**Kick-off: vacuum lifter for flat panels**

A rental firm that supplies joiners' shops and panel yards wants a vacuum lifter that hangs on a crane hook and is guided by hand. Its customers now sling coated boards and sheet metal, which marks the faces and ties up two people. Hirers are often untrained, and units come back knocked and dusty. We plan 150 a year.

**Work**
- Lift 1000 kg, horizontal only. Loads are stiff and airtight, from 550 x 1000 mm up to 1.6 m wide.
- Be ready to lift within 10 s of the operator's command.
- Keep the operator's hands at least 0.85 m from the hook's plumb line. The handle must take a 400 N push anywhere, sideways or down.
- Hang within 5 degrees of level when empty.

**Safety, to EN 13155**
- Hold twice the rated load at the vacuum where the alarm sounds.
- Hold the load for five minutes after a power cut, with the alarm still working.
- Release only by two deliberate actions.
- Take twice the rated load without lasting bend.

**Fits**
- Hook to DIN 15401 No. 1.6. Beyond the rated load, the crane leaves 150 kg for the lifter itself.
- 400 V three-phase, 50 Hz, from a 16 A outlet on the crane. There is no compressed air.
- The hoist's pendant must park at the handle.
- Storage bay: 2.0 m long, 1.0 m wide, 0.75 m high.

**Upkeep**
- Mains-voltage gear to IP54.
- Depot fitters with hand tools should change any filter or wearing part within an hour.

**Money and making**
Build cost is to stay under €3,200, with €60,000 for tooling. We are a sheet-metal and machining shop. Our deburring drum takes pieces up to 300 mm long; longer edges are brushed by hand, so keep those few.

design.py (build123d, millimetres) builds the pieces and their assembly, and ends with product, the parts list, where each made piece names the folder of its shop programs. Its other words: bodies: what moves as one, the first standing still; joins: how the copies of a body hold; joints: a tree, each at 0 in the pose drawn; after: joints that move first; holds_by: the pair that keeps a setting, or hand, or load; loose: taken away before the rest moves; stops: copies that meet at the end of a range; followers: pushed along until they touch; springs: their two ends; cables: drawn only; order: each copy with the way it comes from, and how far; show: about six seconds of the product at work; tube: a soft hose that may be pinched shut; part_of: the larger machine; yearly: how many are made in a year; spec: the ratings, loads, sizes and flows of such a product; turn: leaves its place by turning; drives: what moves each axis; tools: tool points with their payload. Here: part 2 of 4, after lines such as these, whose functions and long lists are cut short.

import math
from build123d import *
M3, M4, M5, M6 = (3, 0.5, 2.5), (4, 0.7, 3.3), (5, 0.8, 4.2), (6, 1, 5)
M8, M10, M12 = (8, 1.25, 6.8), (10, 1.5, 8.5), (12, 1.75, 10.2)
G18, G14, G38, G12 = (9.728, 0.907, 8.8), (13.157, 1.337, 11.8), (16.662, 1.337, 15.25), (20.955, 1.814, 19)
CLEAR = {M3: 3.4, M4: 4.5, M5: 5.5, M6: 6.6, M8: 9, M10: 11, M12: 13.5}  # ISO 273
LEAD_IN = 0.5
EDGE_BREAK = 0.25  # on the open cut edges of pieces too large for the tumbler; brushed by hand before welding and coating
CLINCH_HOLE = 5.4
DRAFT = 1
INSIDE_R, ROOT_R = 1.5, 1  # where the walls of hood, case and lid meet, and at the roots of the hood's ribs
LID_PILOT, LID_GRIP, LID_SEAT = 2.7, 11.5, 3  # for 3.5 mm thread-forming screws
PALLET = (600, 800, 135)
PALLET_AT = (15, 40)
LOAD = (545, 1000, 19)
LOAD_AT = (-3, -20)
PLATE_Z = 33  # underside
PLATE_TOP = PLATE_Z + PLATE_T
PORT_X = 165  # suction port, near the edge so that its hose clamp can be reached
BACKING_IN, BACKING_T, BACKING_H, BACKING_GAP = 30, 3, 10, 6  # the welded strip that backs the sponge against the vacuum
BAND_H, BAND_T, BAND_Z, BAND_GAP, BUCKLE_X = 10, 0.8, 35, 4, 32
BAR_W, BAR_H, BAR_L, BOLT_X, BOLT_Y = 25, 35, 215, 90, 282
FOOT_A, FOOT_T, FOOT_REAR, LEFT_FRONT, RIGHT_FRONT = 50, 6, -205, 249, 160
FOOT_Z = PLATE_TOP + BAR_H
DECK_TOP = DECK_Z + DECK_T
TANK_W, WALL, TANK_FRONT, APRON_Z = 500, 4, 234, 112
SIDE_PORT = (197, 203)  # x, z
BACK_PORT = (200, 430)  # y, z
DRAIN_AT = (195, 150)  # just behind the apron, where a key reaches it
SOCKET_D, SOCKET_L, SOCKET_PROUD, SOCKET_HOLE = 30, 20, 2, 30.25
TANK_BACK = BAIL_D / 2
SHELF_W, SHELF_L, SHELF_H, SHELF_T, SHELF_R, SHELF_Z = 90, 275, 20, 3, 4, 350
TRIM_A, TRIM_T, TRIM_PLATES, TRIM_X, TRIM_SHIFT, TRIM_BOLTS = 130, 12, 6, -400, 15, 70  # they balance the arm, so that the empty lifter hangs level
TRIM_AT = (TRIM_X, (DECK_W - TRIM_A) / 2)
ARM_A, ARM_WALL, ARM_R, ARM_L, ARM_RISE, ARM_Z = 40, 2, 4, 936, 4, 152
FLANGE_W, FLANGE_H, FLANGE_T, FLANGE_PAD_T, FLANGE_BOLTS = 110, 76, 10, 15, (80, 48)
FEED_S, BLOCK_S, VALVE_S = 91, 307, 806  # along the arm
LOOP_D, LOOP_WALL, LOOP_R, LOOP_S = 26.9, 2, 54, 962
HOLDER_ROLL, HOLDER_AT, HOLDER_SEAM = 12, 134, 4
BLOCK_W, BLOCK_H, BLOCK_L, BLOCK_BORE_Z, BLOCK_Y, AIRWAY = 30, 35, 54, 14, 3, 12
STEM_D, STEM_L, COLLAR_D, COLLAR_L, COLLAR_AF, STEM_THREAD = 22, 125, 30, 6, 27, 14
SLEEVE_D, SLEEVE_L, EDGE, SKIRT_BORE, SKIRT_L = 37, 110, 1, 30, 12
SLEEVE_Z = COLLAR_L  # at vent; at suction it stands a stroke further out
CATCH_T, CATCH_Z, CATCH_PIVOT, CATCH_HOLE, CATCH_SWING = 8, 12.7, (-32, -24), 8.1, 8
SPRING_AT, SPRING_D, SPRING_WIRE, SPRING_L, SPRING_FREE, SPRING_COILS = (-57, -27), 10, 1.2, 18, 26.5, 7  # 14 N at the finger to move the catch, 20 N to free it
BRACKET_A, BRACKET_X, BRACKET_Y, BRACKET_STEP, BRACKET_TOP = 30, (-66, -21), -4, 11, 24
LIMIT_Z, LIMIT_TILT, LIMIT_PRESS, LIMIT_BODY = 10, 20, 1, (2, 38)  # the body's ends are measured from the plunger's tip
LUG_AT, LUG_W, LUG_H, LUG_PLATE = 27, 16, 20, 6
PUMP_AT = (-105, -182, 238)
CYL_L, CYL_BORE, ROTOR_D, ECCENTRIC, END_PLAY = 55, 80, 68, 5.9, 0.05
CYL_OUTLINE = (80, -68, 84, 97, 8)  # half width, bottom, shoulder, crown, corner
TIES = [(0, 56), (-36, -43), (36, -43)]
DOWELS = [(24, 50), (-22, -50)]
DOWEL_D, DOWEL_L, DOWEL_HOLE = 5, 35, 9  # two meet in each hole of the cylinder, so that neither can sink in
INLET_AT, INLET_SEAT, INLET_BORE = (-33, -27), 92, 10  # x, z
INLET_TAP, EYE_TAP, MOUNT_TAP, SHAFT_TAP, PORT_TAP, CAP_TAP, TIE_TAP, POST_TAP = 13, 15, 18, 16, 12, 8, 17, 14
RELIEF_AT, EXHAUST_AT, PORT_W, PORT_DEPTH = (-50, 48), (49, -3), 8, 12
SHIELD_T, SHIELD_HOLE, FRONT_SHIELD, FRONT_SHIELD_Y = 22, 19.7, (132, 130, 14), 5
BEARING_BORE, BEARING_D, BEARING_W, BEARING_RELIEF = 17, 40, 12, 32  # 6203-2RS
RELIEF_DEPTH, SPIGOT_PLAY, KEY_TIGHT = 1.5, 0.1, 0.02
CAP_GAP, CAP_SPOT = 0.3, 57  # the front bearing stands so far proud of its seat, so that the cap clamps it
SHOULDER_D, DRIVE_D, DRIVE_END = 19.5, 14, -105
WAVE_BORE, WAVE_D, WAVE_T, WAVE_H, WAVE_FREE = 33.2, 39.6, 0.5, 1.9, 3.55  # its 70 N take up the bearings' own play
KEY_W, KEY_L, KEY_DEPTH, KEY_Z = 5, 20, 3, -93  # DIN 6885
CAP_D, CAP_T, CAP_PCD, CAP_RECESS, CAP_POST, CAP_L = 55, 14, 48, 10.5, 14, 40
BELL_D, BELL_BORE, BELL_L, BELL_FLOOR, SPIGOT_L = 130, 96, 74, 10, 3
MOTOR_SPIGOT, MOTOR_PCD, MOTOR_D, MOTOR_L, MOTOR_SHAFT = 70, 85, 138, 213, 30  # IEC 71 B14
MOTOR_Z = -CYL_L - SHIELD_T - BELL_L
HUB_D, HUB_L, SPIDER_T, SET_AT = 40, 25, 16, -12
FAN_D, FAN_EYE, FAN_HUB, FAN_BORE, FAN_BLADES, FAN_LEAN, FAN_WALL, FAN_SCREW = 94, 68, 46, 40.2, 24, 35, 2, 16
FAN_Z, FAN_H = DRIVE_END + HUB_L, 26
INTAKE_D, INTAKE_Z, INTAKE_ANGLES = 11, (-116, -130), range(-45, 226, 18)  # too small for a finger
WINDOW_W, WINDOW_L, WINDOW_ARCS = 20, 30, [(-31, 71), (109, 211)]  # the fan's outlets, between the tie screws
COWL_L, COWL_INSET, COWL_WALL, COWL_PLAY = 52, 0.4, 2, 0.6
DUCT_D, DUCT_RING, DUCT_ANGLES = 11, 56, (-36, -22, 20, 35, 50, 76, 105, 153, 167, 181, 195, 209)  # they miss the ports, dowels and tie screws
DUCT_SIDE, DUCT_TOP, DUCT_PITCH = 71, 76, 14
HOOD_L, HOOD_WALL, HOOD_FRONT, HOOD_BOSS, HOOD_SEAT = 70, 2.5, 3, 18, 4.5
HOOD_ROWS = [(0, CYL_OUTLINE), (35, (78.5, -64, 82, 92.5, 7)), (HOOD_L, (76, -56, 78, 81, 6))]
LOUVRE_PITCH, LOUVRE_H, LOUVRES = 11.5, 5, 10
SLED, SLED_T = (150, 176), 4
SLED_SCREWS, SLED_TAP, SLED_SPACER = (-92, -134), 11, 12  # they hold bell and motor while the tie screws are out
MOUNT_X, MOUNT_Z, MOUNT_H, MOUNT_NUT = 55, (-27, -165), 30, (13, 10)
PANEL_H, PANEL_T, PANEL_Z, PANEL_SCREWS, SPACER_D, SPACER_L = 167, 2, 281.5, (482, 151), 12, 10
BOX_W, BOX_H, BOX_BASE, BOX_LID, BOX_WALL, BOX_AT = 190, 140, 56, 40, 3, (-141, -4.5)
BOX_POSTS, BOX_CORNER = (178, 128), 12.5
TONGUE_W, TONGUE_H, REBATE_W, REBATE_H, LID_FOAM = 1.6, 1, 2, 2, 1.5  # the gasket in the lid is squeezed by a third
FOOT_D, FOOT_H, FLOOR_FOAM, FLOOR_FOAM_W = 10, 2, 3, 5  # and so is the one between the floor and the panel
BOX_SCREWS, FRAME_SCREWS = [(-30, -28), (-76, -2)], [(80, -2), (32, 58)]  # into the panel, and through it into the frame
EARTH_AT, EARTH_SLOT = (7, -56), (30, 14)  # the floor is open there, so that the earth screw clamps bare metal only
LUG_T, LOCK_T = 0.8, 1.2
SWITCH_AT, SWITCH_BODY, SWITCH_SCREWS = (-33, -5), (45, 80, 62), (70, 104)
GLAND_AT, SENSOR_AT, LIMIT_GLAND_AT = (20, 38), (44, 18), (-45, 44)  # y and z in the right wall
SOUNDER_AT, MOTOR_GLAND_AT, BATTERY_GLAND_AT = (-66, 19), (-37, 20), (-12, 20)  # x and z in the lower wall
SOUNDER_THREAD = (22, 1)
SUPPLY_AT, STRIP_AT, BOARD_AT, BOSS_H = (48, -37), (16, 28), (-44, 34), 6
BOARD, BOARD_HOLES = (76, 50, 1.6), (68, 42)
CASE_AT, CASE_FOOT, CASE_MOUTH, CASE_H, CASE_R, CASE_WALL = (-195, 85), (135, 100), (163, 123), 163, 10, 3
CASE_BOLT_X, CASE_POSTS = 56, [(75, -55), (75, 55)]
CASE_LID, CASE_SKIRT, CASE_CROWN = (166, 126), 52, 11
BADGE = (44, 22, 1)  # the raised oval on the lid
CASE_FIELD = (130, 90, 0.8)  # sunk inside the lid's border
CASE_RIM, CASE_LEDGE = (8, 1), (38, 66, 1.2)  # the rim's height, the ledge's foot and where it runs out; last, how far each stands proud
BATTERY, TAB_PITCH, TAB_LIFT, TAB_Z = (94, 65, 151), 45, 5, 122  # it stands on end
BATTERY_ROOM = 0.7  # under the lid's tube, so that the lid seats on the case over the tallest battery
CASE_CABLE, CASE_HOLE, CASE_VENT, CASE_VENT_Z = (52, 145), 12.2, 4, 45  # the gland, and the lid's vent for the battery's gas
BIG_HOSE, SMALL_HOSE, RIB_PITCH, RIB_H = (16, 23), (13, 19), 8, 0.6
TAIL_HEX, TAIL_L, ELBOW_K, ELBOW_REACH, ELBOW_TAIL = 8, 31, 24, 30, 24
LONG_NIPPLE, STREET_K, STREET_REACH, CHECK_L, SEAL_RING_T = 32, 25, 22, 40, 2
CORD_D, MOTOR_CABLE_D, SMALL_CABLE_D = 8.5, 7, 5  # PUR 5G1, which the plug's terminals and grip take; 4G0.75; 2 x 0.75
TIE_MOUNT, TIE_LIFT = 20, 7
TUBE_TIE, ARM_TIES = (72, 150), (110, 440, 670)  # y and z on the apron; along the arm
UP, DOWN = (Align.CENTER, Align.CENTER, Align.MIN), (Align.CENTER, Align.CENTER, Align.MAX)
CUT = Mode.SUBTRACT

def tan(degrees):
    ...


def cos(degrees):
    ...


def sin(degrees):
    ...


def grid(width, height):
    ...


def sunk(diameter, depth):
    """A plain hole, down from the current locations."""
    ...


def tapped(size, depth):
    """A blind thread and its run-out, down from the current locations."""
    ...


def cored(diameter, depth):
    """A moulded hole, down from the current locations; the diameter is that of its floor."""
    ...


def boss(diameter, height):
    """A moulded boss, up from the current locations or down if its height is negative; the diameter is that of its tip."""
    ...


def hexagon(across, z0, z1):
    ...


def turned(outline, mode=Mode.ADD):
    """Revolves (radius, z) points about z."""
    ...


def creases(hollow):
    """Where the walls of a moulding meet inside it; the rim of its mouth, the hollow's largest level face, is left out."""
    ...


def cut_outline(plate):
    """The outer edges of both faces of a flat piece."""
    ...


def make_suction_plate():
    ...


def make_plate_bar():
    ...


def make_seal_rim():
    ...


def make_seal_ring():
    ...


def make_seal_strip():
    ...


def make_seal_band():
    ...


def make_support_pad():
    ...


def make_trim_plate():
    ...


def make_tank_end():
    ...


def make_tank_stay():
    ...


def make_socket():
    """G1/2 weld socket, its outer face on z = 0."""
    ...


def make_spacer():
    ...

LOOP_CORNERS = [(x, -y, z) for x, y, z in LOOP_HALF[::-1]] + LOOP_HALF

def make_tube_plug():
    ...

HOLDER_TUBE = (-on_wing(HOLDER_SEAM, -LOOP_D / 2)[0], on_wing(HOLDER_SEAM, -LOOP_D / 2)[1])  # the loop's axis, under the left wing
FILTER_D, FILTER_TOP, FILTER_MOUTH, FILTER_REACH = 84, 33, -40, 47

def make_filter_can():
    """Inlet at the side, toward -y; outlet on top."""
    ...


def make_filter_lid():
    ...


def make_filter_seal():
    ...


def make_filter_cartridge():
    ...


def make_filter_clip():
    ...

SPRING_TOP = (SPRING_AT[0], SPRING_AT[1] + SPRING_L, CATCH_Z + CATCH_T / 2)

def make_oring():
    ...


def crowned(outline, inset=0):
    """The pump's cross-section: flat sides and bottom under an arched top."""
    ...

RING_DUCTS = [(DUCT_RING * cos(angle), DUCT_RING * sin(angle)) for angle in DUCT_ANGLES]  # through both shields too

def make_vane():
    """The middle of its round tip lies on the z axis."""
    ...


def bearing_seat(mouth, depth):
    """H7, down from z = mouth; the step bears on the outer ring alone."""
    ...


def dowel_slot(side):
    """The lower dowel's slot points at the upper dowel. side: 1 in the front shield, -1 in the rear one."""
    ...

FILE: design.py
def dowel_seats(side):
    """Up from z = 0. The upper dowel's H7 hole sets the rotor's gap; the slot only clocks the shield, and takes up the scatter of the dowels' distance."""
    with Locations((side * DOWELS[0][0], DOWELS[0][1], DOWEL_HOLE)):
        sunk(DOWEL_D, DOWEL_HOLE)
    extrude(dowel_slot(side), amount=DOWEL_HOLE, mode=CUT)


SHIELD_PORTS = [(RELIEF_AT, G14), (EXHAUST_AT, G38)]
CAP_SCREWS = [(CAP_PCD / 2 * cos(angle), CAP_PCD / 2 * sin(angle)) for angle in (60, 180, 300)]
MOTOR_SCREWS = grid(MOTOR_PCD * cos(45), MOTOR_PCD * cos(45))


def make_front_shield():
    with BuildPart() as shield:
        with BuildSketch():
            with Locations((0, FRONT_SHIELD_Y)):
                RectangleRounded(*FRONT_SHIELD)
        extrude(amount=SHIELD_T)
        with Locations((0, 0, SHIELD_T)):
            sunk(CAP_SPOT, CAP_GAP)
        bearing_seat(SHIELD_T - CAP_GAP, BEARING_W - CAP_GAP)
        with Locations(*[(x, y, SHIELD_T) for x, y in RING_DUCTS]):
            sunk(DUCT_D, SHIELD_T)
        with Locations(*[(x, y, SHIELD_T) for x, y in TIES]):
            sunk(CLEAR[M8], SHIELD_T)
        for spot, size in SHIELD_PORTS:
            with Locations((*spot, SHIELD_T)):
                tapped(size, PORT_TAP)
                sunk(PORT_W, SHIELD_T)
        with Locations(*[(x, y, SHIELD_T) for x, y in CAP_SCREWS]):
            tapped(M3, CAP_TAP)
        dowel_seats(1)
    return shield.part


SPIGOT_R = (BELL_BORE - SPIGOT_PLAY) / 2


def make_rear_shield():
    """Built with its outer face up, so its holes are the cylinder's seen from behind."""
    with BuildPart() as shield:
        turned([(0, 0), (BELL_D / 2, 0), (BELL_D / 2, SHIELD_T - SPIGOT_L), (SPIGOT_R, SHIELD_T - SPIGOT_L), (SPIGOT_R, SHIELD_T - LEAD_IN),
                (SPIGOT_R - LEAD_IN, SHIELD_T), (0, SHIELD_T)])
        bearing_seat(SHIELD_T, BEARING_W + WAVE_H)
        with Locations(*[(-x, y, SHIELD_T) for x, y in RING_DUCTS]):
            sunk(DUCT_D, SHIELD_T)
        with Locations(*[(-x, y, SHIELD_T) for x, y in TIES]):
            sunk(CLEAR[M8], SHIELD_T)
        dowel_seats(-1)
    return shield.part


BELL_TOP = BELL_L + SPIGOT_L
WINDOWS = [[((BELL_D + BELL_BORE) / 4 * cos(angle), (BELL_D + BELL_BORE) / 4 * sin(angle)) for angle in (start, (start + end) / 2, end)] for start, end in WINDOW_ARCS]
INTAKES = [Rot(0, 0, angle) * Location((BELL_D / 2, 0, z - MOTOR_Z), (0, 90, 0)) for z in INTAKE_Z for angle in INTAKE_ANGLES]


def make_motor_bell():
    """Its floor takes an IEC 71 B14 flange, and it houses the fan."""
    with BuildPart() as bell:
        turned([(MOTOR_SPIGOT / 2 + LEAD_IN, 0), (BELL_D / 2 - EDGE, 0), (BELL_D / 2, EDGE), (BELL_D / 2, BELL_TOP), (BELL_BORE / 2 + LEAD_IN, BELL_TOP),
                (BELL_BORE / 2, BELL_TOP - LEAD_IN), (BELL_BORE / 2, BELL_FLOOR), (MOTOR_SPIGOT / 2, BELL_FLOOR), (MOTOR_SPIGOT / 2, LEAD_IN)])
        with Locations(*[(x, y, BELL_FLOOR) for x, y in MOTOR_SCREWS]):
            sunk(CLEAR[M6], BELL_FLOOR)
        with Locations(*[(x, y, BELL_TOP) for x, y in TIES]):
            tapped(M8, TIE_TAP)
        with Locations(*[Location((0, -BELL_D / 2, z - MOTOR_Z), (90, 0, 0)) for z in SLED_SCREWS]):
            tapped(M6, SLED_TAP)
        with BuildSketch(Plane.XY.offset(BELL_TOP)):
            for points in WINDOWS:
                SlotArc(Edge.make_three_point_arc(*points), WINDOW_W)
        extrude(amount=-WINDOW_L, mode=CUT)
        with Locations(*INTAKES):
            sunk(INTAKE_D, WINDOW_W)
    return bell.part


def make_pump_fan():
    """A radial wheel with its blades leant forward. It sits on the pump's coupling hub, whose set screw drives it."""
    with BuildPart() as fan:
        Cylinder(FAN_D / 2, FAN_WALL, align=DOWN)
        with BuildSketch():
            with PolarLocations((FAN_D + FAN_EYE) / 4, FAN_BLADES):
                Rectangle(18, 1.4, rotation=FAN_LEAN)
            Circle(FAN_D / 2, mode=Mode.INTERSECT)
            Circle(FAN_EYE / 2, mode=CUT)
        extrude(amount=-FAN_H)
        with BuildSketch(Plane.XY.offset(-FAN_H)):
            Circle(FAN_D / 2)
            Circle(FAN_EYE / 2, mode=CUT)
        extrude(amount=FAN_WALL)
        Cylinder(FAN_HUB / 2, HUB_L + SET_AT + 6, align=DOWN)
        sunk(FAN_BORE, FAN_H)
        with Locations(Location((0, 0, -HUB_L - SET_AT), (90, 0, 0))):
            Cylinder(M5[0] / 2 + 0.1, FAN_D, align=UP, mode=CUT)
    return fan.part


def make_fan_cowl():
    """Leads the air from the bell's windows to the cylinder's rear face; the sled's front spacer stands in its floor and keeps it there."""
    with BuildPart() as cowl:
        extrude(crowned(CYL_OUTLINE, COWL_INSET), amount=-COWL_L)
        extrude(crowned(CYL_OUTLINE, COWL_INSET + COWL_WALL), amount=COWL_WALL - COWL_L, mode=CUT)
        sunk(BELL_D + COWL_PLAY, COWL_L)
        with Locations(Location((0, CYL_OUTLINE[1], SLED_SCREWS[0] + CYL_L), (90, 0, 0))):
            sunk(SLED_SPACER + COWL_PLAY / 2, 2 * COWL_WALL)
    return cowl.part


def make_bearing_cap():
    """Holds the front bearing, and carries the hood on its post."""
    with BuildPart() as cap:
        turned([(BEARING_RELIEF / 2, 0), (CAP_D / 2, 0), (CAP_D / 2, CAP_T), (CAP_POST / 2, CAP_T), (CAP_POST / 2, CAP_L - LEAD_IN), (CAP_POST / 2 - LEAD_IN, CAP_L), (0, CAP_L),
                (0, CAP_RECESS), (BEARING_RELIEF / 2, CAP_RECESS)])
        with Locations(*[(x, y, CAP_T) for x, y in CAP_SCREWS]):
            sunk(CLEAR[M3], CAP_T)
        with Locations((0, 0, CAP_L)):
            tapped(M6, POST_TAP)
    return cap.part


def hood_body(inset):
    with BuildPart() as body:
        loft([Pos(0, 0, z) * crowned(outline, inset) for z, outline in HOOD_ROWS])
        if inset:
            split(bisect_by=Plane.XY.offset(HOOD_L - HOOD_FRONT), keep=Keep.BOTTOM)
        fillet(body.faces().sort_by(Axis.Z)[-1].edges(), INSIDE_R if inset else 2)
    return body.part


POST_TOP = SHIELD_T + CAP_L


def make_pump_hood():
    outer = hood_body(0)
    with BuildPart() as hood:
        add(outer)
        add(hood_body(HOOD_WALL), mode=CUT)
        with Locations((0, 0, HOOD_L - 1)):
            boss(HOOD_BOSS, POST_TOP - HOOD_L + 1)
        with BuildSketch(mode=Mode.PRIVATE) as ribs:  # they straddle the front shield
            with Locations(*[(side * (FRONT_SHIELD[0] / 2 + 8.5), y) for side in (-1, 1) for y in (-2.5 * DUCT_PITCH, 2.5 * DUCT_PITCH)]):
                Rectangle(16, 1.1)
        add(extrude(ribs.sketch, amount=HOOD_L - 1, taper=-DRAFT / 2, mode=Mode.PRIVATE) & hood_body(HOOD_WALL / 2))
        fillet(hood.edges(Select.NEW).filter_by(lambda edge: edge.center().Z > 1 and abs(edge.center().X) > FRONT_SHIELD[0] / 2 + 1), ROOT_R)
        with BuildSketch(Plane.XY.offset(HOOD_L)):
            with Locations((0, 8)):
                with GridLocations(0, LOUVRE_PITCH, 1, LOUVRES):
                    RectangleRounded(130, LOUVRE_H, 2)
            Circle(10, mode=CUT)
            for margin, mode in ((3, CUT), (0, Mode.ADD)):
                with Locations(RELIEF_AT):
                    Circle(19 + margin, mode=mode)
                with Locations((RELIEF_AT[0] + 22, RELIEF_AT[1] - 20)):
                    RectangleRounded(16 + 2 * margin, 12 + 2 * margin, 3, mode=mode)
                with Locations(EXHAUST_AT):
                    Circle(22.5 + margin, mode=mode)
                with Locations((36, 46)):
                    RectangleRounded(56 + 2 * margin, 36 + 2 * margin, 3, mode=mode)
            with Locations((78, 50)):
                Rectangle(22, 50, mode=CUT)
            with Locations((-78, 50)):
                Rectangle(17, 50, mode=CUT)
        extrude(amount=-HOOD_FRONT, mode=CUT)
        with Locations((0, 0, HOOD_L)):
            cored(13, HOOD_SEAT)
            sunk(CLEAR[M6], HOOD_L - POST_TOP)
    return hood.part


def make_pump_sled():
    with BuildPart() as sled:
        with BuildSketch():
            RectangleRounded(*SLED, 12)
            with GridLocations(2 * MOUNT_X, MOUNT_Z[0] - MOUNT_Z[1], 2, 2):
                Circle(CLEAR[M8] / 2, mode=CUT)
            with Locations(*[(0, sum(MOUNT_Z) / 2 - z) for z in SLED_SCREWS]):
                Circle(CLEAR[M6] / 2, mode=CUT)
        extrude(amount=SLED_T)
    return sled.part


def make_motor():
    """Finned housing with its flange on z = 0 and its terminal box toward +y."""
    front, back = -37, -158
    with BuildPart() as housing:
        with BuildSketch(Plane.XY.offset(front)):
            Circle(61)
            with PolarLocations(62, 36):
                Rectangle(14, 2.5)
            Circle(MOTOR_D / 2, mode=Mode.INTERSECT)
        extrude(amount=back - front)
        with Locations((0, 0, front)):
            Cylinder(66, 16, align=DOWN)
        Cylinder(52.5, -front, align=DOWN)
        Cylinder(MOTOR_SPIGOT / 2, 2.5, align=UP)
        with Locations(*MOTOR_SCREWS):
            sunk(M6[0], 11)
        with Locations((0, 83, -95)):
            Box(94, 56, 94)
        with Locations((0, 108, -95)):
            Box(98, 8, 98)
        with Locations((0, MOTOR_GLAND[0], MOTOR_GLAND[1])):
            Cylinder(9, 20, align=DOWN)
        Cylinder(DRIVE_D / 2 + 0.1, 3 * MOTOR_L, mode=CUT)
    return housing.part


MOTOR_GLAND = (92, -30)  # from the axis, along it


def make_motor_cowl():
    with BuildPart() as cowl:
        with Locations((0, 0, -MOTOR_L)):
            Cylinder(MOTOR_D / 2, 55, align=UP)
        fillet(cowl.edges().group_by(Axis.Z)[0], 7)
        with Locations((0, 0, 3 - MOTOR_L)):
            Cylinder(65, 55, align=UP, mode=CUT)
        with BuildSketch(Plane.XY.offset(-MOTOR_L)):
            for radius in (50, 41.5, 33, 25, 16.5):
                Circle(radius + 2.5)
                Circle(radius - 2.5, mode=CUT)
            with PolarLocations(0, 3):
                Rectangle(MOTOR_D, 5.5, mode=CUT)
        extrude(amount=4, mode=CUT)
    return cowl.part


def make_motor_shaft():
    with BuildPart() as shaft:
        with Locations((0, 0, MOTOR_SHAFT)):
            Cylinder(DRIVE_D / 2, MOTOR_SHAFT + MOTOR_L - 14, align=DOWN)
        chamfer(shaft.edges().group_by(Axis.Z)[-1], 0.7)
        with Locations((0, DRIVE_D / 2 - KEY_DEPTH + KEY_W / 2, MOTOR_SHAFT / 2)):
            Box(KEY_W, KEY_W, KEY_L)
        with Locations((0, 0, 28 - MOTOR_L)):
            Cylinder(14, 22)
            with PolarLocations(30, 7):
                Box(39, 3, 22)  # fan
    return shaft.part


def jaws(count, height, mode):
    with BuildSketch() as sketch:
        with PolarLocations(17, count):
            Rectangle(14, 12)
        Circle(HUB_D / 2, mode=Mode.INTERSECT)
    extrude(sketch.sketch, amount=height, mode=mode)


def make_coupling_hub():
    with BuildPart() as hub:
        Cylinder(HUB_D / 2, HUB_L, align=DOWN)
        jaws(2, SPIDER_T - 2, Mode.ADD)
        sunk(DRIVE_D, HUB_L)
        Box(KEY_W, 9.3, HUB_L, align=(Align.CENTER, Align.MIN, Align.MAX), mode=CUT)
        with Locations(Location((0, -HUB_D / 2, SET_AT), (90, 0, 0))):
            sunk(M5[0], HUB_D / 2)
    return hub.part


def grub_screw(length):
    with BuildPart() as grub:
        turned([(0, -length), (1.9, -length), (2.5, 0.6 - length), (2.5, 0), (0, 0)])
        with BuildSketch():
            RegularPolygon(1.25, 6, major_radius=False)
        extrude(amount=-3, mode=CUT)
    return grub.part


def make_coupling_spider():
    with BuildPart() as spider:
        Cylinder(HUB_D / 2 - 0.5, SPIDER_T, align=UP)
        jaws(4, SPIDER_T, CUT)
    return spider.part


def make_key():
    with BuildPart() as key:
        with BuildSketch():
            SlotOverall(KEY_L, KEY_W)
        extrude(amount=KEY_W)
    return key.part


def make_wave_washer():
    rise = (WAVE_H - WAVE_T) / 2
    edges = [Edge.make_spline([(d / 2 * cos(angle), d / 2 * sin(angle), rise + rise * cos(3 * angle)) for angle in range(0, 360, 10)], periodic=True) for d in (WAVE_BORE, WAVE_D)]
    with BuildPart() as washer:
        extrude(Face.make_surface_from_curves(*edges), amount=WAVE_T, dir=(0, 0, 1))
    return washer.part


def make_relief_valve():
    with BuildPart() as valve:
        hexagon(19, 0, 14)
        turned([(0, -10), (G14[0] / 2, -10), (G14[0] / 2, 14), (13, 14), (13, 38), (11, 40), (0, 40)])
        sunk(6, 10)
    return valve.part


def make_silencer():
    with BuildPart() as silencer:
        hexagon(22, 0, 6)
        turned([(0, -10), (G38[0] / 2, -10), (G38[0] / 2, 6), (20, 6), (20, 41), (18, 43), (4, 43), (4, 41), (0, 41)])
        with Locations((0, 0, 30)):
            sunk(10, 40)
        with Locations(Location((0, 0, 24), (90, 0, 0))):
            Cylinder(4, 44, mode=CUT)
    return silencer.part


def make_eye_bolt():
    with BuildPart() as eye:
        turned([(0, -13), (4, -13), (4, 0), (10, 0), (10, 2), (6, 6), (0, 6)])
        with Locations(Location((0, 0, 18), (90, 0, 0))):
            Torus(14, 3.9)
    return eye.part


def make_mount_plate():
    with BuildPart() as plate:
        turned([(0, -20), (4, -20), (4, 0), (14.7, 0), (14.7, 2), (0, 2)])
    return plate.part


def make_mount_foot():
    """Tapped, so that the pump slides in under the shelf without being lifted."""
    with BuildPart() as foot_plate:
        Cylinder(14.7, 2, align=UP)
        Cylinder(MOUNT_NUT[0] / 2, MOUNT_NUT[1] + 2, align=UP)
        Cylinder(M8[0] / 2, MOUNT_NUT[1], align=UP, mode=CUT)
    return foot_plate.part


def make_mount_rubber():
    with BuildPart() as rubber:
        Cylinder(15, MOUNT_H - 4, align=UP)
        Cylinder(MOUNT_NUT[0] / 2, MOUNT_NUT[1], align=UP, mode=CUT)
    return rubber.part


# ---------------------------------------------------------------- electrics

def make_front_panel():
    with BuildPart() as panel:
        with BuildSketch():
            RectangleRounded(TANK_W, PANEL_H, 2)
            with GridLocations(*PANEL_SCREWS, 2, 2):
                Circle(CLEAR[M5] / 2, mode=CUT)
            with Locations((67, 6)):
                Circle(4 / 2, mode=CUT)
            with Locations(BOX_AT):
                with Locations(*BOX_SCREWS):
                    Circle(CLINCH_HOLE / 2, mode=CUT)
                with Locations(*FRAME_SCREWS, EARTH_AT):
                    Circle(CLEAR[M5] / 2, mode=CUT)
        extrude(amount=-PANEL_T)
        chamfer(cut_outline(panel.part), EDGE_BREAK)
    return panel.part


def box_body(depth):
    """Half of the box as a solid, its floor on z = 0."""
    with BuildPart() as body:
        with BuildSketch(Plane.XY.offset(depth)):
            RectangleRounded(BOX_W, BOX_H, 4)
        extrude(amount=-depth, taper=DRAFT)
    return body.part


def box_mouth(out=0):
    """The opening between the four corner posts, grown by out."""
    with BuildSketch() as mouth:
        Rectangle(BOX_W - 2 * (BOX_WALL - out), BOX_H - 2 * (BOX_WALL - out))
        with Locations(*grid(BOX_W, BOX_H)):
            RectangleRounded(2 * (BOX_CORNER - out), 2 * (BOX_CORNER - out), 5 - out, mode=CUT)
    return mouth.sketch


def box_hollow(depth):
    with BuildPart() as hollow:
        with BuildSketch(Plane.XY.offset(depth)):
            add(box_mouth())
        extrude(amount=BOX_WALL - depth, taper=DRAFT)
        fillet(hollow.faces().sort_by(Axis.Z)[0].edges(), 1)
    return hollow.part


def box_seam(z, outer, inner, height):
    """A band that runs all round the mouth, inside the lid's screws: the tongue, its rebate or the gasket."""
    with BuildPart() as seam:
        with BuildSketch(Plane.XY.offset(z)):
            add(box_mouth(outer))
            add(box_mouth(inner), mode=CUT)
        extrude(amount=height)
    return seam.part


def make_lid_gasket():
    return box_seam(0, REBATE_W, 0, LID_FOAM)


def make_floor_gasket():
    """It runs round all holes in the floor."""
    width, height = (size - 2 * BOX_BASE * tan(DRAFT) for size in (BOX_W, BOX_H))
    with BuildPart() as gasket:
        with BuildSketch() as frame:
            RectangleRounded(width, height, 3)
            Rectangle(width - 2 * FLOOR_FOAM_W, height - 2 * FLOOR_FOAM_W, mode=CUT)
            with Locations(*grid(*BOX_POSTS)):
                Circle(4 + FLOOR_FOAM_W)
            RectangleRounded(width, height, 3, mode=Mode.INTERSECT)
        extrude(frame.sketch, amount=FLOOR_FOAM)
    return gasket.part


SUPPLY_HOLES, STRIP_HOLES, SUPPLY_BOSS = 39, 24, 12
SUPPLY_SCREWS = [(SUPPLY_AT[0] + side * SUPPLY_HOLES / 2, SUPPLY_AT[1]) for side in (-1, 1)]


def right_wall(y, z):
    """A place on the base's drafted right wall, with z pointing out."""
    return Location((BOX_W / 2 - (BOX_BASE - z) * tan(DRAFT), y, z), (0, 90 + DRAFT, 0))


def lower_wall(x, z):
    return Location((x, (BOX_BASE - z) * tan(DRAFT) - BOX_H / 2, z), (90 + DRAFT, 0, 0))


BOX_DRILLINGS = [(right_wall(*GLAND_AT), 16.2), (right_wall(*SENSOR_AT), 10), (right_wall(*LIMIT_GLAND_AT), 12.2),
                 (lower_wall(*SOUNDER_AT), 22.5), (lower_wall(*MOTOR_GLAND_AT), 16.2), (lower_wall(*BATTERY_GLAND_AT), 12.2)]


def box_base_moulding():
    with BuildPart() as base:
        add(box_body(BOX_BASE))
        add(box_hollow(BOX_BASE), mode=CUT)
        add(box_seam(BOX_BASE, TONGUE_W, 0, TONGUE_H))
        with Locations(*BOX_SCREWS, *FRAME_SCREWS):
            boss(FOOT_D, -FOOT_H)
        with Locations(*[(x, y, BOX_BASE) for x, y in grid(*BOX_POSTS)]):
            cored(LID_PILOT, LID_GRIP)
        with Locations(*[Location((x, y, 0), (180, 0, 0)) for x, y in grid(*BOX_POSTS)]):
            cored(6.4, BOX_BASE - LID_GRIP - 2)
        for middle, spots, pilot in ((BOARD_AT, grid(*BOARD_HOLES), 2.45), (STRIP_AT, [(0, -STRIP_HOLES / 2), (0, STRIP_HOLES / 2)], 2.1)):
            with Locations(*[(middle[0] + x, middle[1] + y, BOX_WALL) for x, y in spots]):
                boss(6, BOSS_H)
                with Locations((0, 0, BOSS_H)):
                    sunk(pilot, BOSS_H + 1.5)
        with Locations(*[(x, y, BOX_WALL) for x, y in SUPPLY_SCREWS]):
            boss(SUPPLY_BOSS, BOSS_H)
        with Locations(*[Location((x, y, 0), (180, 0, 0)) for x, y in SUPPLY_SCREWS]):
            cored(6.5, BOX_WALL + BOSS_H - 4)
            sunk(CLEAR[M3], BOX_WALL + BOSS_H)
        with BuildSketch():
            with Locations(*BOX_SCREWS):
                Circle(CLEAR[M4] / 2)
            with Locations(*FRAME_SCREWS):
                Circle(CLEAR[M5] / 2)
            with Locations((EARTH_AT[0], EARTH_AT[1] + (EARTH_SLOT[0] - EARTH_SLOT[1]) / 2)):
                SlotOverall(*EARTH_SLOT, rotation=90)
        extrude(amount=BOX_WALL, both=True, mode=CUT)
    return base.part


def make_box_base():
    with BuildPart() as base:
        add(box_base_moulding())
        for place, diameter in BOX_DRILLINGS:
            with Locations(place):
                Cylinder(diameter / 2, 2 * BOX_WALL + 1, mode=CUT)
    return base.part


def make_box_lid():
    """Its outer face lies on z = 0, and it is open toward -z."""
    with BuildPart() as lid:
        add(box_body(BOX_LID), rotation=(180, 0, 0))
        fillet(lid.faces().sort_by(Axis.Z)[-1].edges(), 1)
        add(box_hollow(BOX_LID), rotation=(180, 0, 0), mode=CUT)
        add(box_seam(-BOX_LID, REBATE_W, -1, REBATE_H), mode=CUT)
        with Locations(*grid(*BOX_POSTS)):
            cored(7, BOX_LID - LID_SEAT)
            sunk(4, BOX_LID)
        with Locations((0, BOX_POSTS[1] / 2)):
            sunk(5, 0.8)
        with Locations(SWITCH_AT):
            with Locations(*grid(*SWITCH_SCREWS)):
                boss(7, -LID_GRIP - 2)
                cored(LID_PILOT, LID_GRIP)
            Box(SWITCH_BODY[0] + 1, SWITCH_BODY[1] + 1, BOX_WALL, align=DOWN, mode=CUT)
    return lid.part


FRAME_T, KNOB_Z = 14, 31


def make_motor_switch():
    """Front frame on z = 0, breaker behind it."""
    with BuildPart() as switch:
        with BuildSketch():
            RectangleRounded(87, 124, 3)
        extrude(amount=FRAME_T, taper=5)
        with BuildSketch(Plane.XY.offset(FRAME_T)):
            RectangleRounded(68, 66, 3)
        extrude(amount=5)
        Cylinder(29, KNOB_Z, align=UP)
        with Locations((0, 40, FRAME_T)):
            Box(62, 12, 1, align=DOWN, mode=CUT)  # label field
        with Locations((0, 53, FRAME_T)):
            sunk(7, 4)
        with Locations((-22, 27, FRAME_T + 5), (0, 31, FRAME_T + 5), (22, 27, FRAME_T + 5)):
            sunk(3, 1.5)
        Box(*SWITCH_BODY, align=DOWN)
        with Locations(*[(x, y, FRAME_T) for x, y in grid(*SWITCH_SCREWS)]):
            sunk(7.2, FRAME_T - LID_SEAT)
            sunk(4, FRAME_T)
        with Locations((0, 0, KNOB_Z)):
            sunk(8.1, 20)
    return switch.part


def make_switch_knob():
    with BuildPart() as knob:
        Cylinder(26, 7, align=UP)
        with BuildSketch(Plane.XY.offset(7)):
            SlotOverall(50, 12)
        extrude(amount=14, taper=5)
        Cylinder(4, 19, align=DOWN)
    return knob.part


def make_power_supply():
    with BuildPart() as supply:
        Box(62.5, 51, 28, align=UP)
        with Locations((-31.25, 0, 28)):
            Box(28, 51, 28, mode=CUT)  # the terminals' step
        with Locations((-24, 0, 14)):
            with GridLocations(0, 7.62, 1, 5):
                Cylinder(2.8, 3, align=UP)
        with Locations((7, 0, 28)):
            with GridLocations(9, 9, 4, 4):
                sunk(5, 1)
        with GridLocations(SUPPLY_HOLES, 0, 2, 1):
            Cylinder(M3[0] / 2, 3, align=UP, mode=CUT)
    return supply.part


def make_terminal_strip():
    with BuildPart() as strip:
        Box(16.5, 39, 7, align=UP)
        with GridLocations(8.4, 8, 2, 5):
            Cylinder(2.6, 13, align=UP)
        with Locations((0, 0, 13)):
            with GridLocations(0, STRIP_HOLES, 1, 2):
                sunk(5, 6)
                sunk(2.7, 13)
    return strip.part


def make_vacuum_switch():
    """Diaphragm housing, adjusting nut, plunger and microswitch; its push-in port stands out toward +z."""
    with BuildPart() as switch:
        turned([(0, -25), (1.5, -25), (1.5, -21), (6, -21), (6, -18), (4, -18), (4, -14), (12, -14), (12, 0), (G18[0] / 2, 0), (G18[0] / 2, 10), (4.2, 10), (4.2, 20), (0, 20)])
        with Locations((-10.5, 0, -14)):
            Box(3, 13, 26, align=DOWN)
        with Locations((1, 0, -25)):
            Box(20, 13, 15, align=DOWN)
        with Locations((0, 0, 20)):
            sunk(4.1, 12)
            sunk(2, 26)
    return switch.part


def make_alarm_board():
    with BuildPart() as board:
        with BuildSketch():
            Rectangle(*BOARD[:2])
            with GridLocations(*BOARD_HOLES, 2, 2):
                Circle(3.2 / 2, mode=CUT)
        extrude(amount=BOARD[2])
    return board.part

def make_sounder():
    """For a 22 mm panel hole; its head stands on z = 0."""
    with BuildPart() as sounder:
        turned([(0, -30), (10, -30), (10, -14), (SOUNDER_THREAD[0] / 2, -14), (SOUNDER_THREAD[0] / 2, 0), (14.5, 0), (14.5, 9), (13, 11), (0, 11)])
        with Locations((0, 0, 11)):
            with PolarLocations(7, 6):
                sunk(3, 3)
    return sounder.part


def gland(size, across, height, cord):
    cap = 0.56 * across
    with BuildPart() as part:
        hexagon(across, 0, 3.5)
        turned([(0, -8), (size / 2, -8), (size / 2, 5.5), (cap, 5.5), (cap, height - 6), (cap - 0.6, height - 5), (size / 2 - 0.4, height), (0, height)])
        Hole(cord / 2 + 0.2)
    return part.part


def make_earth_lug():
    """Its barrel points along +y."""
    with BuildPart() as lug:
        with BuildSketch():
            Circle(4.5)
            Rectangle(4, 9, align=(Align.CENTER, Align.MIN))
            Circle(5.3 / 2, mode=CUT)
        extrude(amount=LUG_T)
        with Locations(Location((0, 7, 2.2), (-90, 0, 0))):
            Cylinder(2.1, 10, align=UP)
    return lug.part


def make_mains_plug():
    """IEC 60309, 16 A, five poles; the cord enters at z = 0."""
    with BuildPart() as plug:
        turned([(0, 0), (12, 0), (15, 18), (24, 34), (24, 78), (28, 78), (28, 120), (25, 120), (25, 86), (0, 86)])
        with BuildSketch(Plane.XY.offset(34)):
            RectangleRounded(58, 58, 14)
        extrude(amount=46)
        with Locations((0, 0, 86)):
            with PolarLocations(13, 5):
                Cylinder(2.5, 30, align=UP)
    return plug.part


def make_tie_mount():
    """Adhesive base with its cable tie; the cable runs along x."""
    with BuildPart() as mount:
        Box(TIE_MOUNT, TIE_MOUNT, 1.5, align=UP)
        Box(10, 10, 3.3, align=UP)
        with Locations(Location((0, 0, TIE_LIFT), (0, 90, 0))):
            Cylinder(4.8, 3.6)
            Cylinder(3.8, 12, mode=CUT)
    return mount.part


def case_corners(inset, z, height, draft):
    """The room that the two screw corners take, drawn in from the outside by inset."""
    with BuildPart() as corners:
        with BuildSketch(Plane.XY.offset(z)):
            with Locations(*[(x + 20, y + math.copysign(20, y)) for x, y in CASE_POSTS]):
                RectangleRounded(40 + 2 * inset, 40 + 2 * inset, inset)
        extrude(amount=abs(height), dir=(0, 0, height), taper=-draft)
    return corners.part


def case_band(*rows):
    """A loft through rows of (z, how far it stands proud of the case's wall)."""
    with BuildPart() as band:
        for z, proud in rows:
            with BuildSketch(Plane.XY.offset(z)):
                RectangleRounded(*[foot_size + (mouth - foot_size) * z / CASE_H + 2 * proud for foot_size, mouth in zip(CASE_FOOT, CASE_MOUTH)], CASE_R + proud)
        loft()
    return band.part


def case_body(inset):
    with BuildPart() as body:
        for z, size in ((inset, CASE_FOOT), (CASE_H, CASE_MOUTH)):
            with BuildSketch(Plane.XY.offset(z)):
                RectangleRounded(size[0] - 2 * inset, size[1] - 2 * inset, CASE_R - inset)
        loft()
        if inset:
            add(case_corners(4, CASE_H, -CASE_H, DRAFT / 2), mode=CUT)
            fillet(creases(body.part), INSIDE_R)
        else:
            add(case_corners(1.5, CASE_H - LID_GRIP - 2, -CASE_H, DRAFT / 2), mode=CUT)
    return body.part


CASE_LEAN = math.degrees(math.atan2(CASE_MOUTH[1] - CASE_FOOT[1], 2 * CASE_H))
CASE_PORT = Location((CASE_CABLE[0], CASE_FOOT[1] / 2 + CASE_CABLE[1] * tan(CASE_LEAN), CASE_CABLE[1]), (-90 - CASE_LEAN, 0, 0))  # on the far wall, with z pointing out


def case_moulding():
    with BuildPart() as case:
        add(case_body(0))
        add(case_band((CASE_H - CASE_RIM[0], CASE_RIM[1]), (CASE_H, CASE_RIM[1])))
        add(case_band((CASE_LEDGE[0], CASE_LEDGE[2]), (CASE_LEDGE[1], -0.3)))
        add(case_body(CASE_WALL), mode=CUT)
        with Locations(*[(x, y, CASE_H) for x, y in CASE_POSTS]):
            cored(LID_PILOT, LID_GRIP)
        with BuildSketch(Plane.XY.offset(CASE_WALL)):  # a nest for the battery
            Rectangle(BATTERY[0] + 4.6, BATTERY[1] + 4.6)
            Rectangle(BATTERY[0] + 0.6, BATTERY[1] + 0.6, mode=CUT)
            Rectangle(2 * BATTERY[0], 24, mode=CUT)
        extrude(amount=15, taper=DRAFT)
        with GridLocations(2 * CASE_BOLT_X, 0, 2, 1):
            Cylinder(CLEAR[M5] / 2, CASE_WALL, align=UP, mode=CUT)
    return case.part


def make_battery_case():
    with BuildPart() as case:
        add(case_moulding())
        with Locations(CASE_PORT):
            sunk(CASE_HOLE, CASE_WALL + 1)
    return case.part


def case_lid_body(inset):
    with BuildPart() as body:
        for z, draw in ((0, 0), (CASE_SKIRT - inset / 2, 1), (CASE_SKIRT + CASE_CROWN - inset, 12 - inset / 2)):
            with BuildSketch(Plane.XY.offset(z)):
                RectangleRounded(CASE_LID[0] - 2 * (draw + inset), CASE_LID[1] - 2 * (draw + inset), CASE_R + 1.5 - inset)
        loft(ruled=True)
        if inset:
            fillet(creases(body.part), 2 * INSIDE_R)
        add(case_corners(5 + inset, 0 if inset else LID_SEAT, CASE_H, DRAFT), mode=CUT)
        if inset:
            fillet(creases(body.part), INSIDE_R)
    return body.part


def case_lid_moulding():
    ceiling = CASE_SKIRT + CASE_CROWN - CASE_WALL
    reach = ceiling + BADGE[2] + CASE_H - CASE_WALL - BATTERY[2] - BATTERY_ROOM
    with BuildPart() as lid:
        add(case_lid_body(0))
        add(case_lid_body(CASE_WALL), mode=CUT)
        with Locations(*[(x, y, LID_SEAT) for x, y in CASE_POSTS]):
            sunk(4, LID_SEAT)
        with BuildSketch(Plane.XY.offset(ceiling)):
            Ellipse(BADGE[0] - 1, BADGE[1] - 1)
        extrude(amount=BADGE[2], mode=CUT)
        with Locations((0, 0, ceiling + BADGE[2])):  # keeps the battery in its nest
            Cone(18, 18 + reach * tan(DRAFT / 2), reach, align=DOWN)
            Cone(17, 17 - reach * tan(DRAFT / 2), reach, align=DOWN, mode=CUT)
        with BuildSketch(Plane.XY.offset(-4), mode=Mode.PRIVATE) as ribs:  # their ends stand inside the case's mouth
            with GridLocations(0, 70, 1, 2):
                Rectangle(CASE_LID[0], 1.1, align=(Align.MAX, Align.CENTER))
            Rectangle(CASE_MOUTH[0] - 20, CASE_MOUTH[1], mode=CUT)
        room = case_lid_body(CASE_WALL / 2) + Box(CASE_MOUTH[0] - 2 * CASE_WALL - 1.2, 80, 3, align=DOWN, mode=Mode.PRIVATE)
        add(extrude(ribs.sketch, amount=ceiling + 4, taper=-DRAFT / 2, mode=Mode.PRIVATE) & room)
        with BuildSketch(Plane.XY.offset(CASE_SKIRT + CASE_CROWN)):
            RectangleRounded(*CASE_FIELD[:2], 6)
            Ellipse(*BADGE[:2], mode=CUT)
        extrude(amount=-CASE_FIELD[2], mode=CUT)
        with BuildSketch(Plane.XY.offset(CASE_SKIRT + CASE_CROWN)):
            Ellipse(*BADGE[:2])
        extrude(amount=BADGE[2])
    return lid.part


def make_case_lid():
    with BuildPart() as lid:
        add(case_lid_moulding())
        with Locations(Location((0, CASE_LID[1] / 2, CASE_VENT_Z), (-90, 0, 0))):
            sunk(CASE_VENT, 2 * CASE_WALL)
    return lid.part


def make_battery():
    with BuildPart() as battery:
        Box(*BATTERY, align=UP)
        fillet(battery.edges().filter_by(Axis.Z), 2)
        with Locations(*[(BATTERY[0] / 2, side * TAB_PITCH / 2, TAB_Z) for side in (-1, 1)]):
            Box(TAB_LIFT + 0.4, 4.8, 3, align=(Align.MIN, Align.CENTER, Align.MAX))
            with Locations((TAB_LIFT, 0, 0)):
                Box(0.8, 4.8, 8, align=UP)
    return battery.part


def make_battery_fuse():
    with BuildPart() as fuse:
        Box(9, 15, 28, align=UP)
        Box(0.76, 4.8, 8.5, align=UP, mode=CUT)
    return fuse.part


# ---------------------------------------------------------------- fittings, hoses and fasteners

def barbs(bore, start, length):
    """(radius, z) up a hose tail."""
    step = length / 5
    return [(bore / 2, start), *[point for k in range(1, 5) for point in ((bore / 2, start + k * step), (bore / 2 + 0.5, start + k * step))], (bore / 2, start + length)]


def make_hose_tail():
    with BuildPart() as tail:
        hexagon(26, 0, TAIL_HEX)
        turned([(0, -13), (G12[0] / 2 - 1, -13), (G12[0] / 2, -12), (G12[0] / 2, TAIL_HEX), *barbs(BIG_HOSE[0], TAIL_HEX, TAIL_L), (0, TAIL_HEX + TAIL_L)])
        Hole(13 / 2)
    return tail.part


def elbow(size, across, height, bore):
    """The thread points to -z, the tail to +x."""
    with BuildPart() as spout:
        hexagon(across, ELBOW_REACH - 7, ELBOW_REACH)
        turned([(0, 0), (across / 2 - 1, 0), (across / 2 - 1, ELBOW_REACH), *barbs(bore, ELBOW_REACH, ELBOW_TAIL), (0, ELBOW_REACH + ELBOW_TAIL)])
    with BuildPart() as fitting:
        hexagon(across, 0, 5)
        Cylinder(size[0] / 2, 10, align=DOWN)
        Cylinder(across / 2 - 1.5, height, align=UP)
        with Locations(Location((0, 0, height), (0, 90, 0))):
            add(spout.part)
            Sphere(across / 2 - 0.5)
            Cylinder(bore / 2 - 1.5, ELBOW_REACH + ELBOW_TAIL, align=UP, mode=CUT)
        with Locations((0, 0, height + bore / 2 - 1)):
            sunk(bore - 2, height + 20)
    return fitting.part


PLATE_ELBOW_K = 19


def make_elbow():
    return elbow(G38, 22, ELBOW_K, SMALL_HOSE[0])


def make_plate_elbow():
    return elbow(G12, 25, PLATE_ELBOW_K, BIG_HOSE[0])


def nipple(length):
    """Its two shoulders lie on z = 0 and z = length."""
    with BuildPart() as fitting:
        hexagon(24, 0, length)
        with Locations((0, 0, length / 2)):
            Cylinder(G12[0] / 2, length + 24)
        Hole(14 / 2)
    return fitting.part


def make_street_elbow():
    """The male thread points to -z, the female one to +x."""
    with BuildPart() as fitting:
        hexagon(22, 0, 5)
        Cylinder(G38[0] / 2, 10, align=DOWN)
        Cylinder(9.5, STREET_K, align=UP)
        with Locations(Location((0, 0, STREET_K), (0, 90, 0))):
            Sphere(10.5)
            Cylinder(11, STREET_REACH, align=UP)
            Cylinder(5.5, STREET_REACH, align=UP, mode=CUT)
            with Locations((0, 0, STREET_REACH)):
                sunk(G38[0], 12)
        with Locations((0, 0, STREET_K + 6)):
            sunk(11, STREET_K + 20)
    return fitting.part


def make_check_valve():
    with BuildPart() as valve:
        hexagon(24, 0, 10)
        hexagon(24, CHECK_L - 10, CHECK_L)
        turned([(0, -10), (G38[0] / 2, -10), (G38[0] / 2, 0), (11.5, 0), (11.5, CHECK_L), *barbs(SMALL_HOSE[0], CHECK_L, ELBOW_TAIL), (0, CHECK_L + ELBOW_TAIL)])
        Hole(5)
    return valve.part


def make_screw_plug():
    with BuildPart() as plug:
        Cylinder(13, 4, align=UP)
        Cylinder(G12[0] / 2, 14, align=DOWN)
        with BuildSketch(Plane.XY.offset(4)):
            RegularPolygon(5, 6, major_radius=False)
        extrude(amount=-7.5, mode=CUT)
    return plug.part


def make_push_in():
    with BuildPart() as fitting:
        hexagon(13, 0, 6)
        turned([(0, -6), (G18[0] / 2, -6), (G18[0] / 2, 6), (5, 6), (5, 15), (0, 15)])
        with Locations((0, 0, 15)):
            sunk(4.1, 12)
        Hole(0.25)  # the restrictor: a torn tube leaks a hundredth of what the pump draws
    return fitting.part


def at(place, x=0, y=0, z=0):
    return tuple((place * Pos(x, y, z)).position)


def way(place, x=0, y=0, z=0):
    return tuple((place * Pos(x, y, z)).position - place.position)


def hose(size, start, points, end):
    """start, end: (frame at the tail's shoulder with z along the tail, the tail's length). The wire spiral shows as ribs."""
    (first, grip), (last, last_grip) = start, end
    with BuildLine() as line:
        Line(at(first), at(first, z=grip + 2))
        Spline(at(first, z=grip + 2), *points, at(last, z=last_grip + 2), tangents=[way(first, z=1), way(last, z=-1)], tangent_scalars=(1, 1))
        Line(at(last, z=last_grip + 2), at(last))
    path = line.wire()
    steps = 2 * round(path.length / RIB_PITCH)
    outer, inner, across = [], [], Vector(way(first, x=1))
    for k in range(steps + 1):
        along = path % (k / steps)
        across = (across - along * across.dot(along)).normalized()
        plane = Plane(path @ (k / steps), across, along)
        clamped = min(k, steps - k) * RIB_PITCH / 2 < ELBOW_TAIL
        outer.append(Wire.make_circle(size[1] / 2 - (0 if clamped or k % 2 else RIB_H), plane))
        if k % 2 == 0:
            inner.append(Wire.make_circle(size[0] / 2, plane))
    walls = [face for rings in (outer, inner) for face in Shell.make_loft(rings, ruled=True).faces()]
    return Solid(Shell([*walls, Face(outer[0], [inner[0]]), Face(outer[-1], [inner[-1]])])).fix()


def ring(bore, outside, height):
    with BuildPart() as part:
        Cylinder(outside / 2, height, align=UP)
        Hole(bore / 2)
    return part.part


def hose_clamp(size):
    with BuildPart() as clamp:
        with BuildSketch():
            for skin, mode in ((0.6, Mode.ADD), (0, CUT)):
                Circle(size[1] / 2 - 0.1 + skin, mode=mode)
                with Locations((size[1] / 2, 0)):
                    Rectangle(5 + 2 * skin, 5 + 2 * skin, mode=mode)  # the ear that the pincers close
        extrude(amount=9)
    return clamp.part


def screw(d, length, head, height, socket=0):
    """A round head on z = 0, with a hexagon socket or a cross recess."""
    with BuildPart() as part:
        Cylinder(head / 2, height, align=UP)
        fillet(part.edges().group_by(Axis.Z)[-1], 0.1 * d if height >= d else 0.6 * height)
        Cylinder(d / 2, length, align=DOWN)
        with BuildSketch(Plane.XY.offset(height)):
            if socket:
                RegularPolygon(socket / 2, 6, major_radius=False)
            else:
                Rectangle(0.5 * head, 0.12 * head)
                Rectangle(0.12 * head, 0.5 * head)
        extrude(amount=-0.55 * height, mode=CUT)
    return part.part


def bolt(d, length, across, height):
    with BuildPart() as part:
        hexagon(across, 0, height)
        Cone(across / 2 + 1.7 * height, across / 2, height, align=UP, mode=Mode.INTERSECT)
        Cylinder(d / 2, length, align=DOWN)
    return part.part


def nut(d, across, height, collar=0):
    with BuildPart() as part:
        hexagon(across, 0, height)
        if collar:
            Cylinder(0.46 * across, height + collar, align=UP)
        Hole(d / 2)
    return part.part


def make_clinch_nut():
    with BuildPart() as part:
        turned([(2, -0.9), (2.7, -0.9), (2.7, 0), (3.95, 0), (3.95, 2), (2, 2)])
    return part.part


def make_dowel(d, length):
    with BuildPart() as pin:
        Cylinder(d / 2, length, align=UP)
        chamfer(pin.edges().filter_by(GeomType.CIRCLE), 0.1 * d)
    return pin.part


def make_load_panel():
    with BuildPart() as panel:
        Box(*LOAD, align=DOWN)
    return panel.part


def make_pallet():
    with BuildPart() as pallet:
        with BuildSketch(Plane.XY.offset(PALLET[2])) as deck:
            RectangleRounded(*PALLET[:2], 25)
            with Locations(*grid(PALLET[0] + 30, PALLET[1] / 2)):
                RectangleRounded(80, 260, 35, mode=CUT)
            fillet(deck.vertices().filter_by_position(Axis.Y, -340, 340).group_by(Axis.X)[-1], 25)
        extrude(amount=-20)
        with GridLocations(PALLET[0] / 2 - 85, PALLET[1] / 2 - 80, 3, 3):
            Cone(24, 70, PALLET[2] - 20, align=UP)
            with Locations((0, 0, 15)):
                Cone(16, 62, PALLET[2] - 15, align=UP, mode=CUT)
    return pallet.part


# ---------------------------------------------------------------- where things stand

TO_X, TO_BACK, TO_Y, TO_NEAR, TO_FLOOR = Rot(0, 90, 0), Rot(0, -90, 0), Rot(-90, 0, 0), Rot(90, 0, 0), Rot(180, 0, 0)  # each turns z that way
FACING = Location(Plane.YZ)

lifter = Pos(0, 0, PALLET[2] + LOAD[2])
pad_place = Pos(TANK_FRONT, 0, ARM_Z) * FACING
flange_place = pad_place * Pos(0, 0, FLANGE_PAD_T)
arm_place = Location((TANK_FRONT + FLANGE_PAD_T + FLANGE_T, 0, ARM_Z), (0, -ARM_RISE, 0))
loop_place = arm_place * Pos(LOOP_S, 0, 0)
leg_way = (Vector(LOOP_CORNERS[0]) - Vector(LOOP_CORNERS[1])).normalized()
leg_side = leg_way.cross(Vector(0, 0, 1)).normalized()
holder_place = loop_place * Location(Plane(LOOP_CORNERS[1], leg_side, leg_side.cross(leg_way))) * Rot(0, HOLDER_ROLL, 0) * Pos(-HOLDER_TUBE[0], HOLDER_AT, -HOLDER_TUBE[1])
plug_places = [loop_place * Location(Plane(tip, z_dir=Vector(tip) - Vector(knee))) for tip, knee in (LOOP_CORNERS[:2], LOOP_CORNERS[:-3:-1])]
block_place = arm_place * Pos(BLOCK_S, BLOCK_Y, ARM_A / 2)
gauge_place = block_place * Location((0, 0, BLOCK_H), (0, 0, 90))
nipple_place = block_place * Pos(0, BLOCK_L / 2, BLOCK_BORE_Z) * TO_Y
filter_place = block_place * Pos(0, BLOCK_L / 2 + TAIL_HEX + FILTER_REACH, BLOCK_BORE_Z)
valve_place = arm_place * Location(Plane((VALVE_S, ARM_A / 2 + SOCKET_PROUD, 0), (-1, 0, 0), (0, 1, 0)))
sleeve_place = valve_place * Pos(0, 0, SLEEVE_Z)
spring_place = valve_place * Pos(*SPRING_AT, SPRING_TOP[2]) * TO_Y
pivot_place = valve_place * Pos(*CATCH_PIVOT, BRACKET_STEP)
limit_place = valve_place * Rot(0, 0, -LIMIT_TILT) * Location(Plane((SLEEVE_D / 2, 0, LIMIT_Z), (0, 1, 0), (1, 0, 0)))
lug_place = limit_place * Pos(0, 0, LUG_AT - SLEEVE_D / 2)
pump_place = Pos(*PUMP_AT) * TO_NEAR
behind_place = pump_place * Location((0, 0, -CYL_L), (0, 180, 0))
motor_place = pump_place * Location((0, 0, MOTOR_Z), (0, 0, 90))
hub_places = [pump_place * Location((0, 0, DRIVE_END), (0, 180, 0)), motor_place * Pos(0, 0, MOTOR_SHAFT)]
mount_places = [Pos(PUMP_AT[0] + side * MOUNT_X, PUMP_AT[1] - z, DECK_TOP) for z in MOUNT_Z for side in (-1, 1)]
panel_place = Pos(TANK_FRONT + SPACER_L + PANEL_T, 0, PANEL_Z) * FACING
seat_place = panel_place * Pos(*BOX_AT)
box_place = seat_place * Pos(0, 0, FOOT_H)
lid_place = box_place * Pos(0, 0, BOX_BASE + BOX_LID)
switch_place = lid_place * Pos(*SWITCH_AT)
supply_place, strip_place, board_place = (box_place * Pos(*spot, BOX_WALL + BOSS_H) for spot in (SUPPLY_AT, STRIP_AT, BOARD_AT))
gland_place = box_place * right_wall(*GLAND_AT)
sensor_place = box_place * right_wall(*SENSOR_AT) * Location((0, 0, -BOX_WALL), (0, 0, 180))
sounder_place = box_place * lower_wall(*SOUNDER_AT)
motor_gland_place = box_place * lower_wall(*MOTOR_GLAND_AT)
small_gland_places = [box_place * lower_wall(*BATTERY_GLAND_AT), box_place * right_wall(*LIMIT_GLAND_AT)]
case_place = Pos(*CASE_AT, SHELF_Z)
mains_plug_place = Pos(-55, 28, SHELF_Z + 29) * TO_Y
tie_places = [Pos(-117, -252, DECK_TOP), *[Pos(x, -TANK_W / 2, DECK_TOP + 14) * TO_NEAR for x in (42, 178)],
              *[Pos(x, TANK_W / 2, DECK_TOP + 100) * TO_Y for x in (42, 178)], Pos(TANK_FRONT, *TUBE_TIE) * TO_X,
              *[arm_place * Pos(s, ARM_A / 2, 0) * TO_Y for s in ARM_TIES]]
trim_bolts = [Pos(TRIM_AT[0], TRIM_AT[1] + side * TRIM_BOLTS / 2) for side in (-1, 1)]

side_sockets = [Pos(SIDE_PORT[0], side * (TANK_W / 2 + SOCKET_PROUD), SIDE_PORT[1]) * turn for side, turn in ((-1, TO_NEAR), (1, TO_Y))]
back_socket = Pos(TANK_BACK - SOCKET_PROUD, *BACK_PORT) * TO_BACK
pump_filter_place = Location((TANK_BACK - SOCKET_PROUD - LONG_NIPPLE - FILTER_REACH, *BACK_PORT), (0, 0, 90))
street_place = pump_filter_place * Location((0, 0, FILTER_TOP), (0, 0, 180))
check_place = street_place * Pos(STREET_REACH, 0, STREET_K) * TO_X
inlet_place = pump_place * Pos(INLET_AT[0], INLET_SEAT, INLET_AT[1]) * TO_Y
drain_socket = Pos(*DRAIN_AT, DECK_TOP - SOCKET_L) * TO_FLOOR
plate_socket = Pos(PORT_X, 0, PLATE_TOP + SOCKET_L)
feed_socket = arm_place * Pos(FEED_S, -ARM_A / 2 - SOCKET_PROUD, 0) * TO_NEAR
tail_places = [side_sockets[0], feed_socket, block_place * Pos(0, -BLOCK_L / 2, BLOCK_BORE_Z) * TO_NEAR]
elbow_places = [filter_place * Location((0, 0, FILTER_TOP), (0, 0, 6)), valve_place * Location((0, 0, STEM_L), (0, 0, -18)), inlet_place * Location((0, 0, SEAL_RING_T), (0, 0, 48))]
big_tails = [*[(place * Pos(0, 0, TAIL_HEX), TAIL_L) for place in tail_places], (plate_socket * Pos(ELBOW_REACH, 0, PLATE_ELBOW_K) * TO_X, ELBOW_TAIL)]
small_tails = [(place, ELBOW_TAIL) for place in (*[one * Pos(ELBOW_REACH, 0, ELBOW_K) * TO_X for one in elbow_places], check_place * Pos(0, 0, CHECK_L))]
VANE_ANGLES = (0, 90, 180, 270)

if __name__ == "__main__":
    socket, tank_end, tank_stay, bar, spacer = make_socket(), make_tank_end(), make_tank_stay(), make_plate_bar(), make_spacer()
    pad, vane, oring, tail, small_elbow, tube_plug = make_support_pad(), make_vane(), make_oring(), make_hose_tail(), make_elbow(), make_tube_plug()
    hub, mount_plate, mount_rubber, clinch, tie_mount = make_coupling_hub(), make_mount_plate(), make_mount_rubber(), make_clinch_nut(), make_tie_mount()
    screw_plug, filter_clip, big_clamp, small_clamp = make_screw_plug(), make_filter_clip(), hose_clamp(BIG_HOSE), hose_clamp(SMALL_HOSE)
    inner_ring, outer_ring, dowel = ring(BEARING_BORE, 24.4, BEARING_W), ring(25, BEARING_D, BEARING_W), make_dowel(DOWEL_D, DOWEL_L)
    plate_bolt, plate_washer, flange_bolt, flange_washer = bolt(12, 30, 18, 7.5), ring(13, 24, 2.5), bolt(10, 25, 16, 6.4), ring(10.5, 20, 2)
    tie_screw, motor_screw, cap_screw = screw(8, 110, 13, 8, 6), screw(6, 20, 10, 6, 5), screw(3, 20, 5.5, 3, 2.5)
    panel_screw, case_screw, box_screw, supply_screw = screw(5, 10, 9.5, 2.75, 3), screw(5, 16, 9.5, 2.75, 3), screw(4, 10, 8, 3.1), screw(3, 6, 5.6, 2.4)
    lid_screw, board_screw, strip_screw = screw(3.5, 13, 6.6, 2.9), screw(2.9, 8, 5.5, 2.4), screw(2.5, 13, 4.7, 2.1)
    mount_nut, case_nut, mount_foot, mount_screw, mount_washer = nut(8, 13, 6.8, 2.4), nut(5, 8, 4.7, 1.5), make_mount_foot(), bolt(8, 16, 13, 5.3), ring(8.4, 16, 1.6)
    trim_plate, trim_bolt, trim_nut, small_gland, small_gland_nut = make_trim_plate(), bolt(10, 100, 16, 6.4), nut(10, 16, 8.4, 3), gland(12, 15, 22, SMALL_CABLE_D), nut(12, 17, 4)
    filter_can, filter_lid, filter_seal, filter_cartridge, gland_nut = make_filter_can(), make_filter_lid(), make_filter_seal(), make_filter_cartridge(), nut(16, 20, 4)
    sled_spacer, sled_screw = ring(6.4, SLED_SPACER, -CYL_OUTLINE[1] - BELL_D / 2), screw(6, 16, 10, 6, 5)
    pump, behind, valve, sleeve, seat, box = (lifter * place for place in (pump_place, behind_place, valve_place, sleeve_place, seat_place, box_place))
    filters = [lifter * filter_place, lifter * pump_filter_place]
    plate_bolts = [lifter * Pos(x, y, FOOT_Z + FOOT_T) for x, y in grid(2 * BOLT_X, 2 * BOLT_Y)]
    flange_bolts = [lifter * flange_place * Pos(x, y, FLANGE_T) for x, y in grid(*FLANGE_BOLTS)]
    assembly = Compound(children=[
        Pos(*PALLET_AT, 0) * make_pallet(),  # Pallet-1
        lifter * Pos(*LOAD_AT, 0) * make_load_panel(),  # Load panel-1
        lifter * Pos(0, 0, PLATE_Z) * make_suction_plate(),  # Suction plate-1
        *[lifter * Pos(0, side * BOLT_Y, PLATE_TOP + BAR_H / 2) * bar for side in (-1, 1)],  # Plate bar
        lifter * make_seal_rim(),  # Seal rim-1
        lifter * Pos(0, 0, PLATE_Z - BACKING_H) * make_seal_strip(),  # Seal strip-1
        lifter * make_seal_ring(),  # Seal ring-1
        lifter * Pos(0, 0, BAND_Z) * make_seal_band(),  # Seal band-1
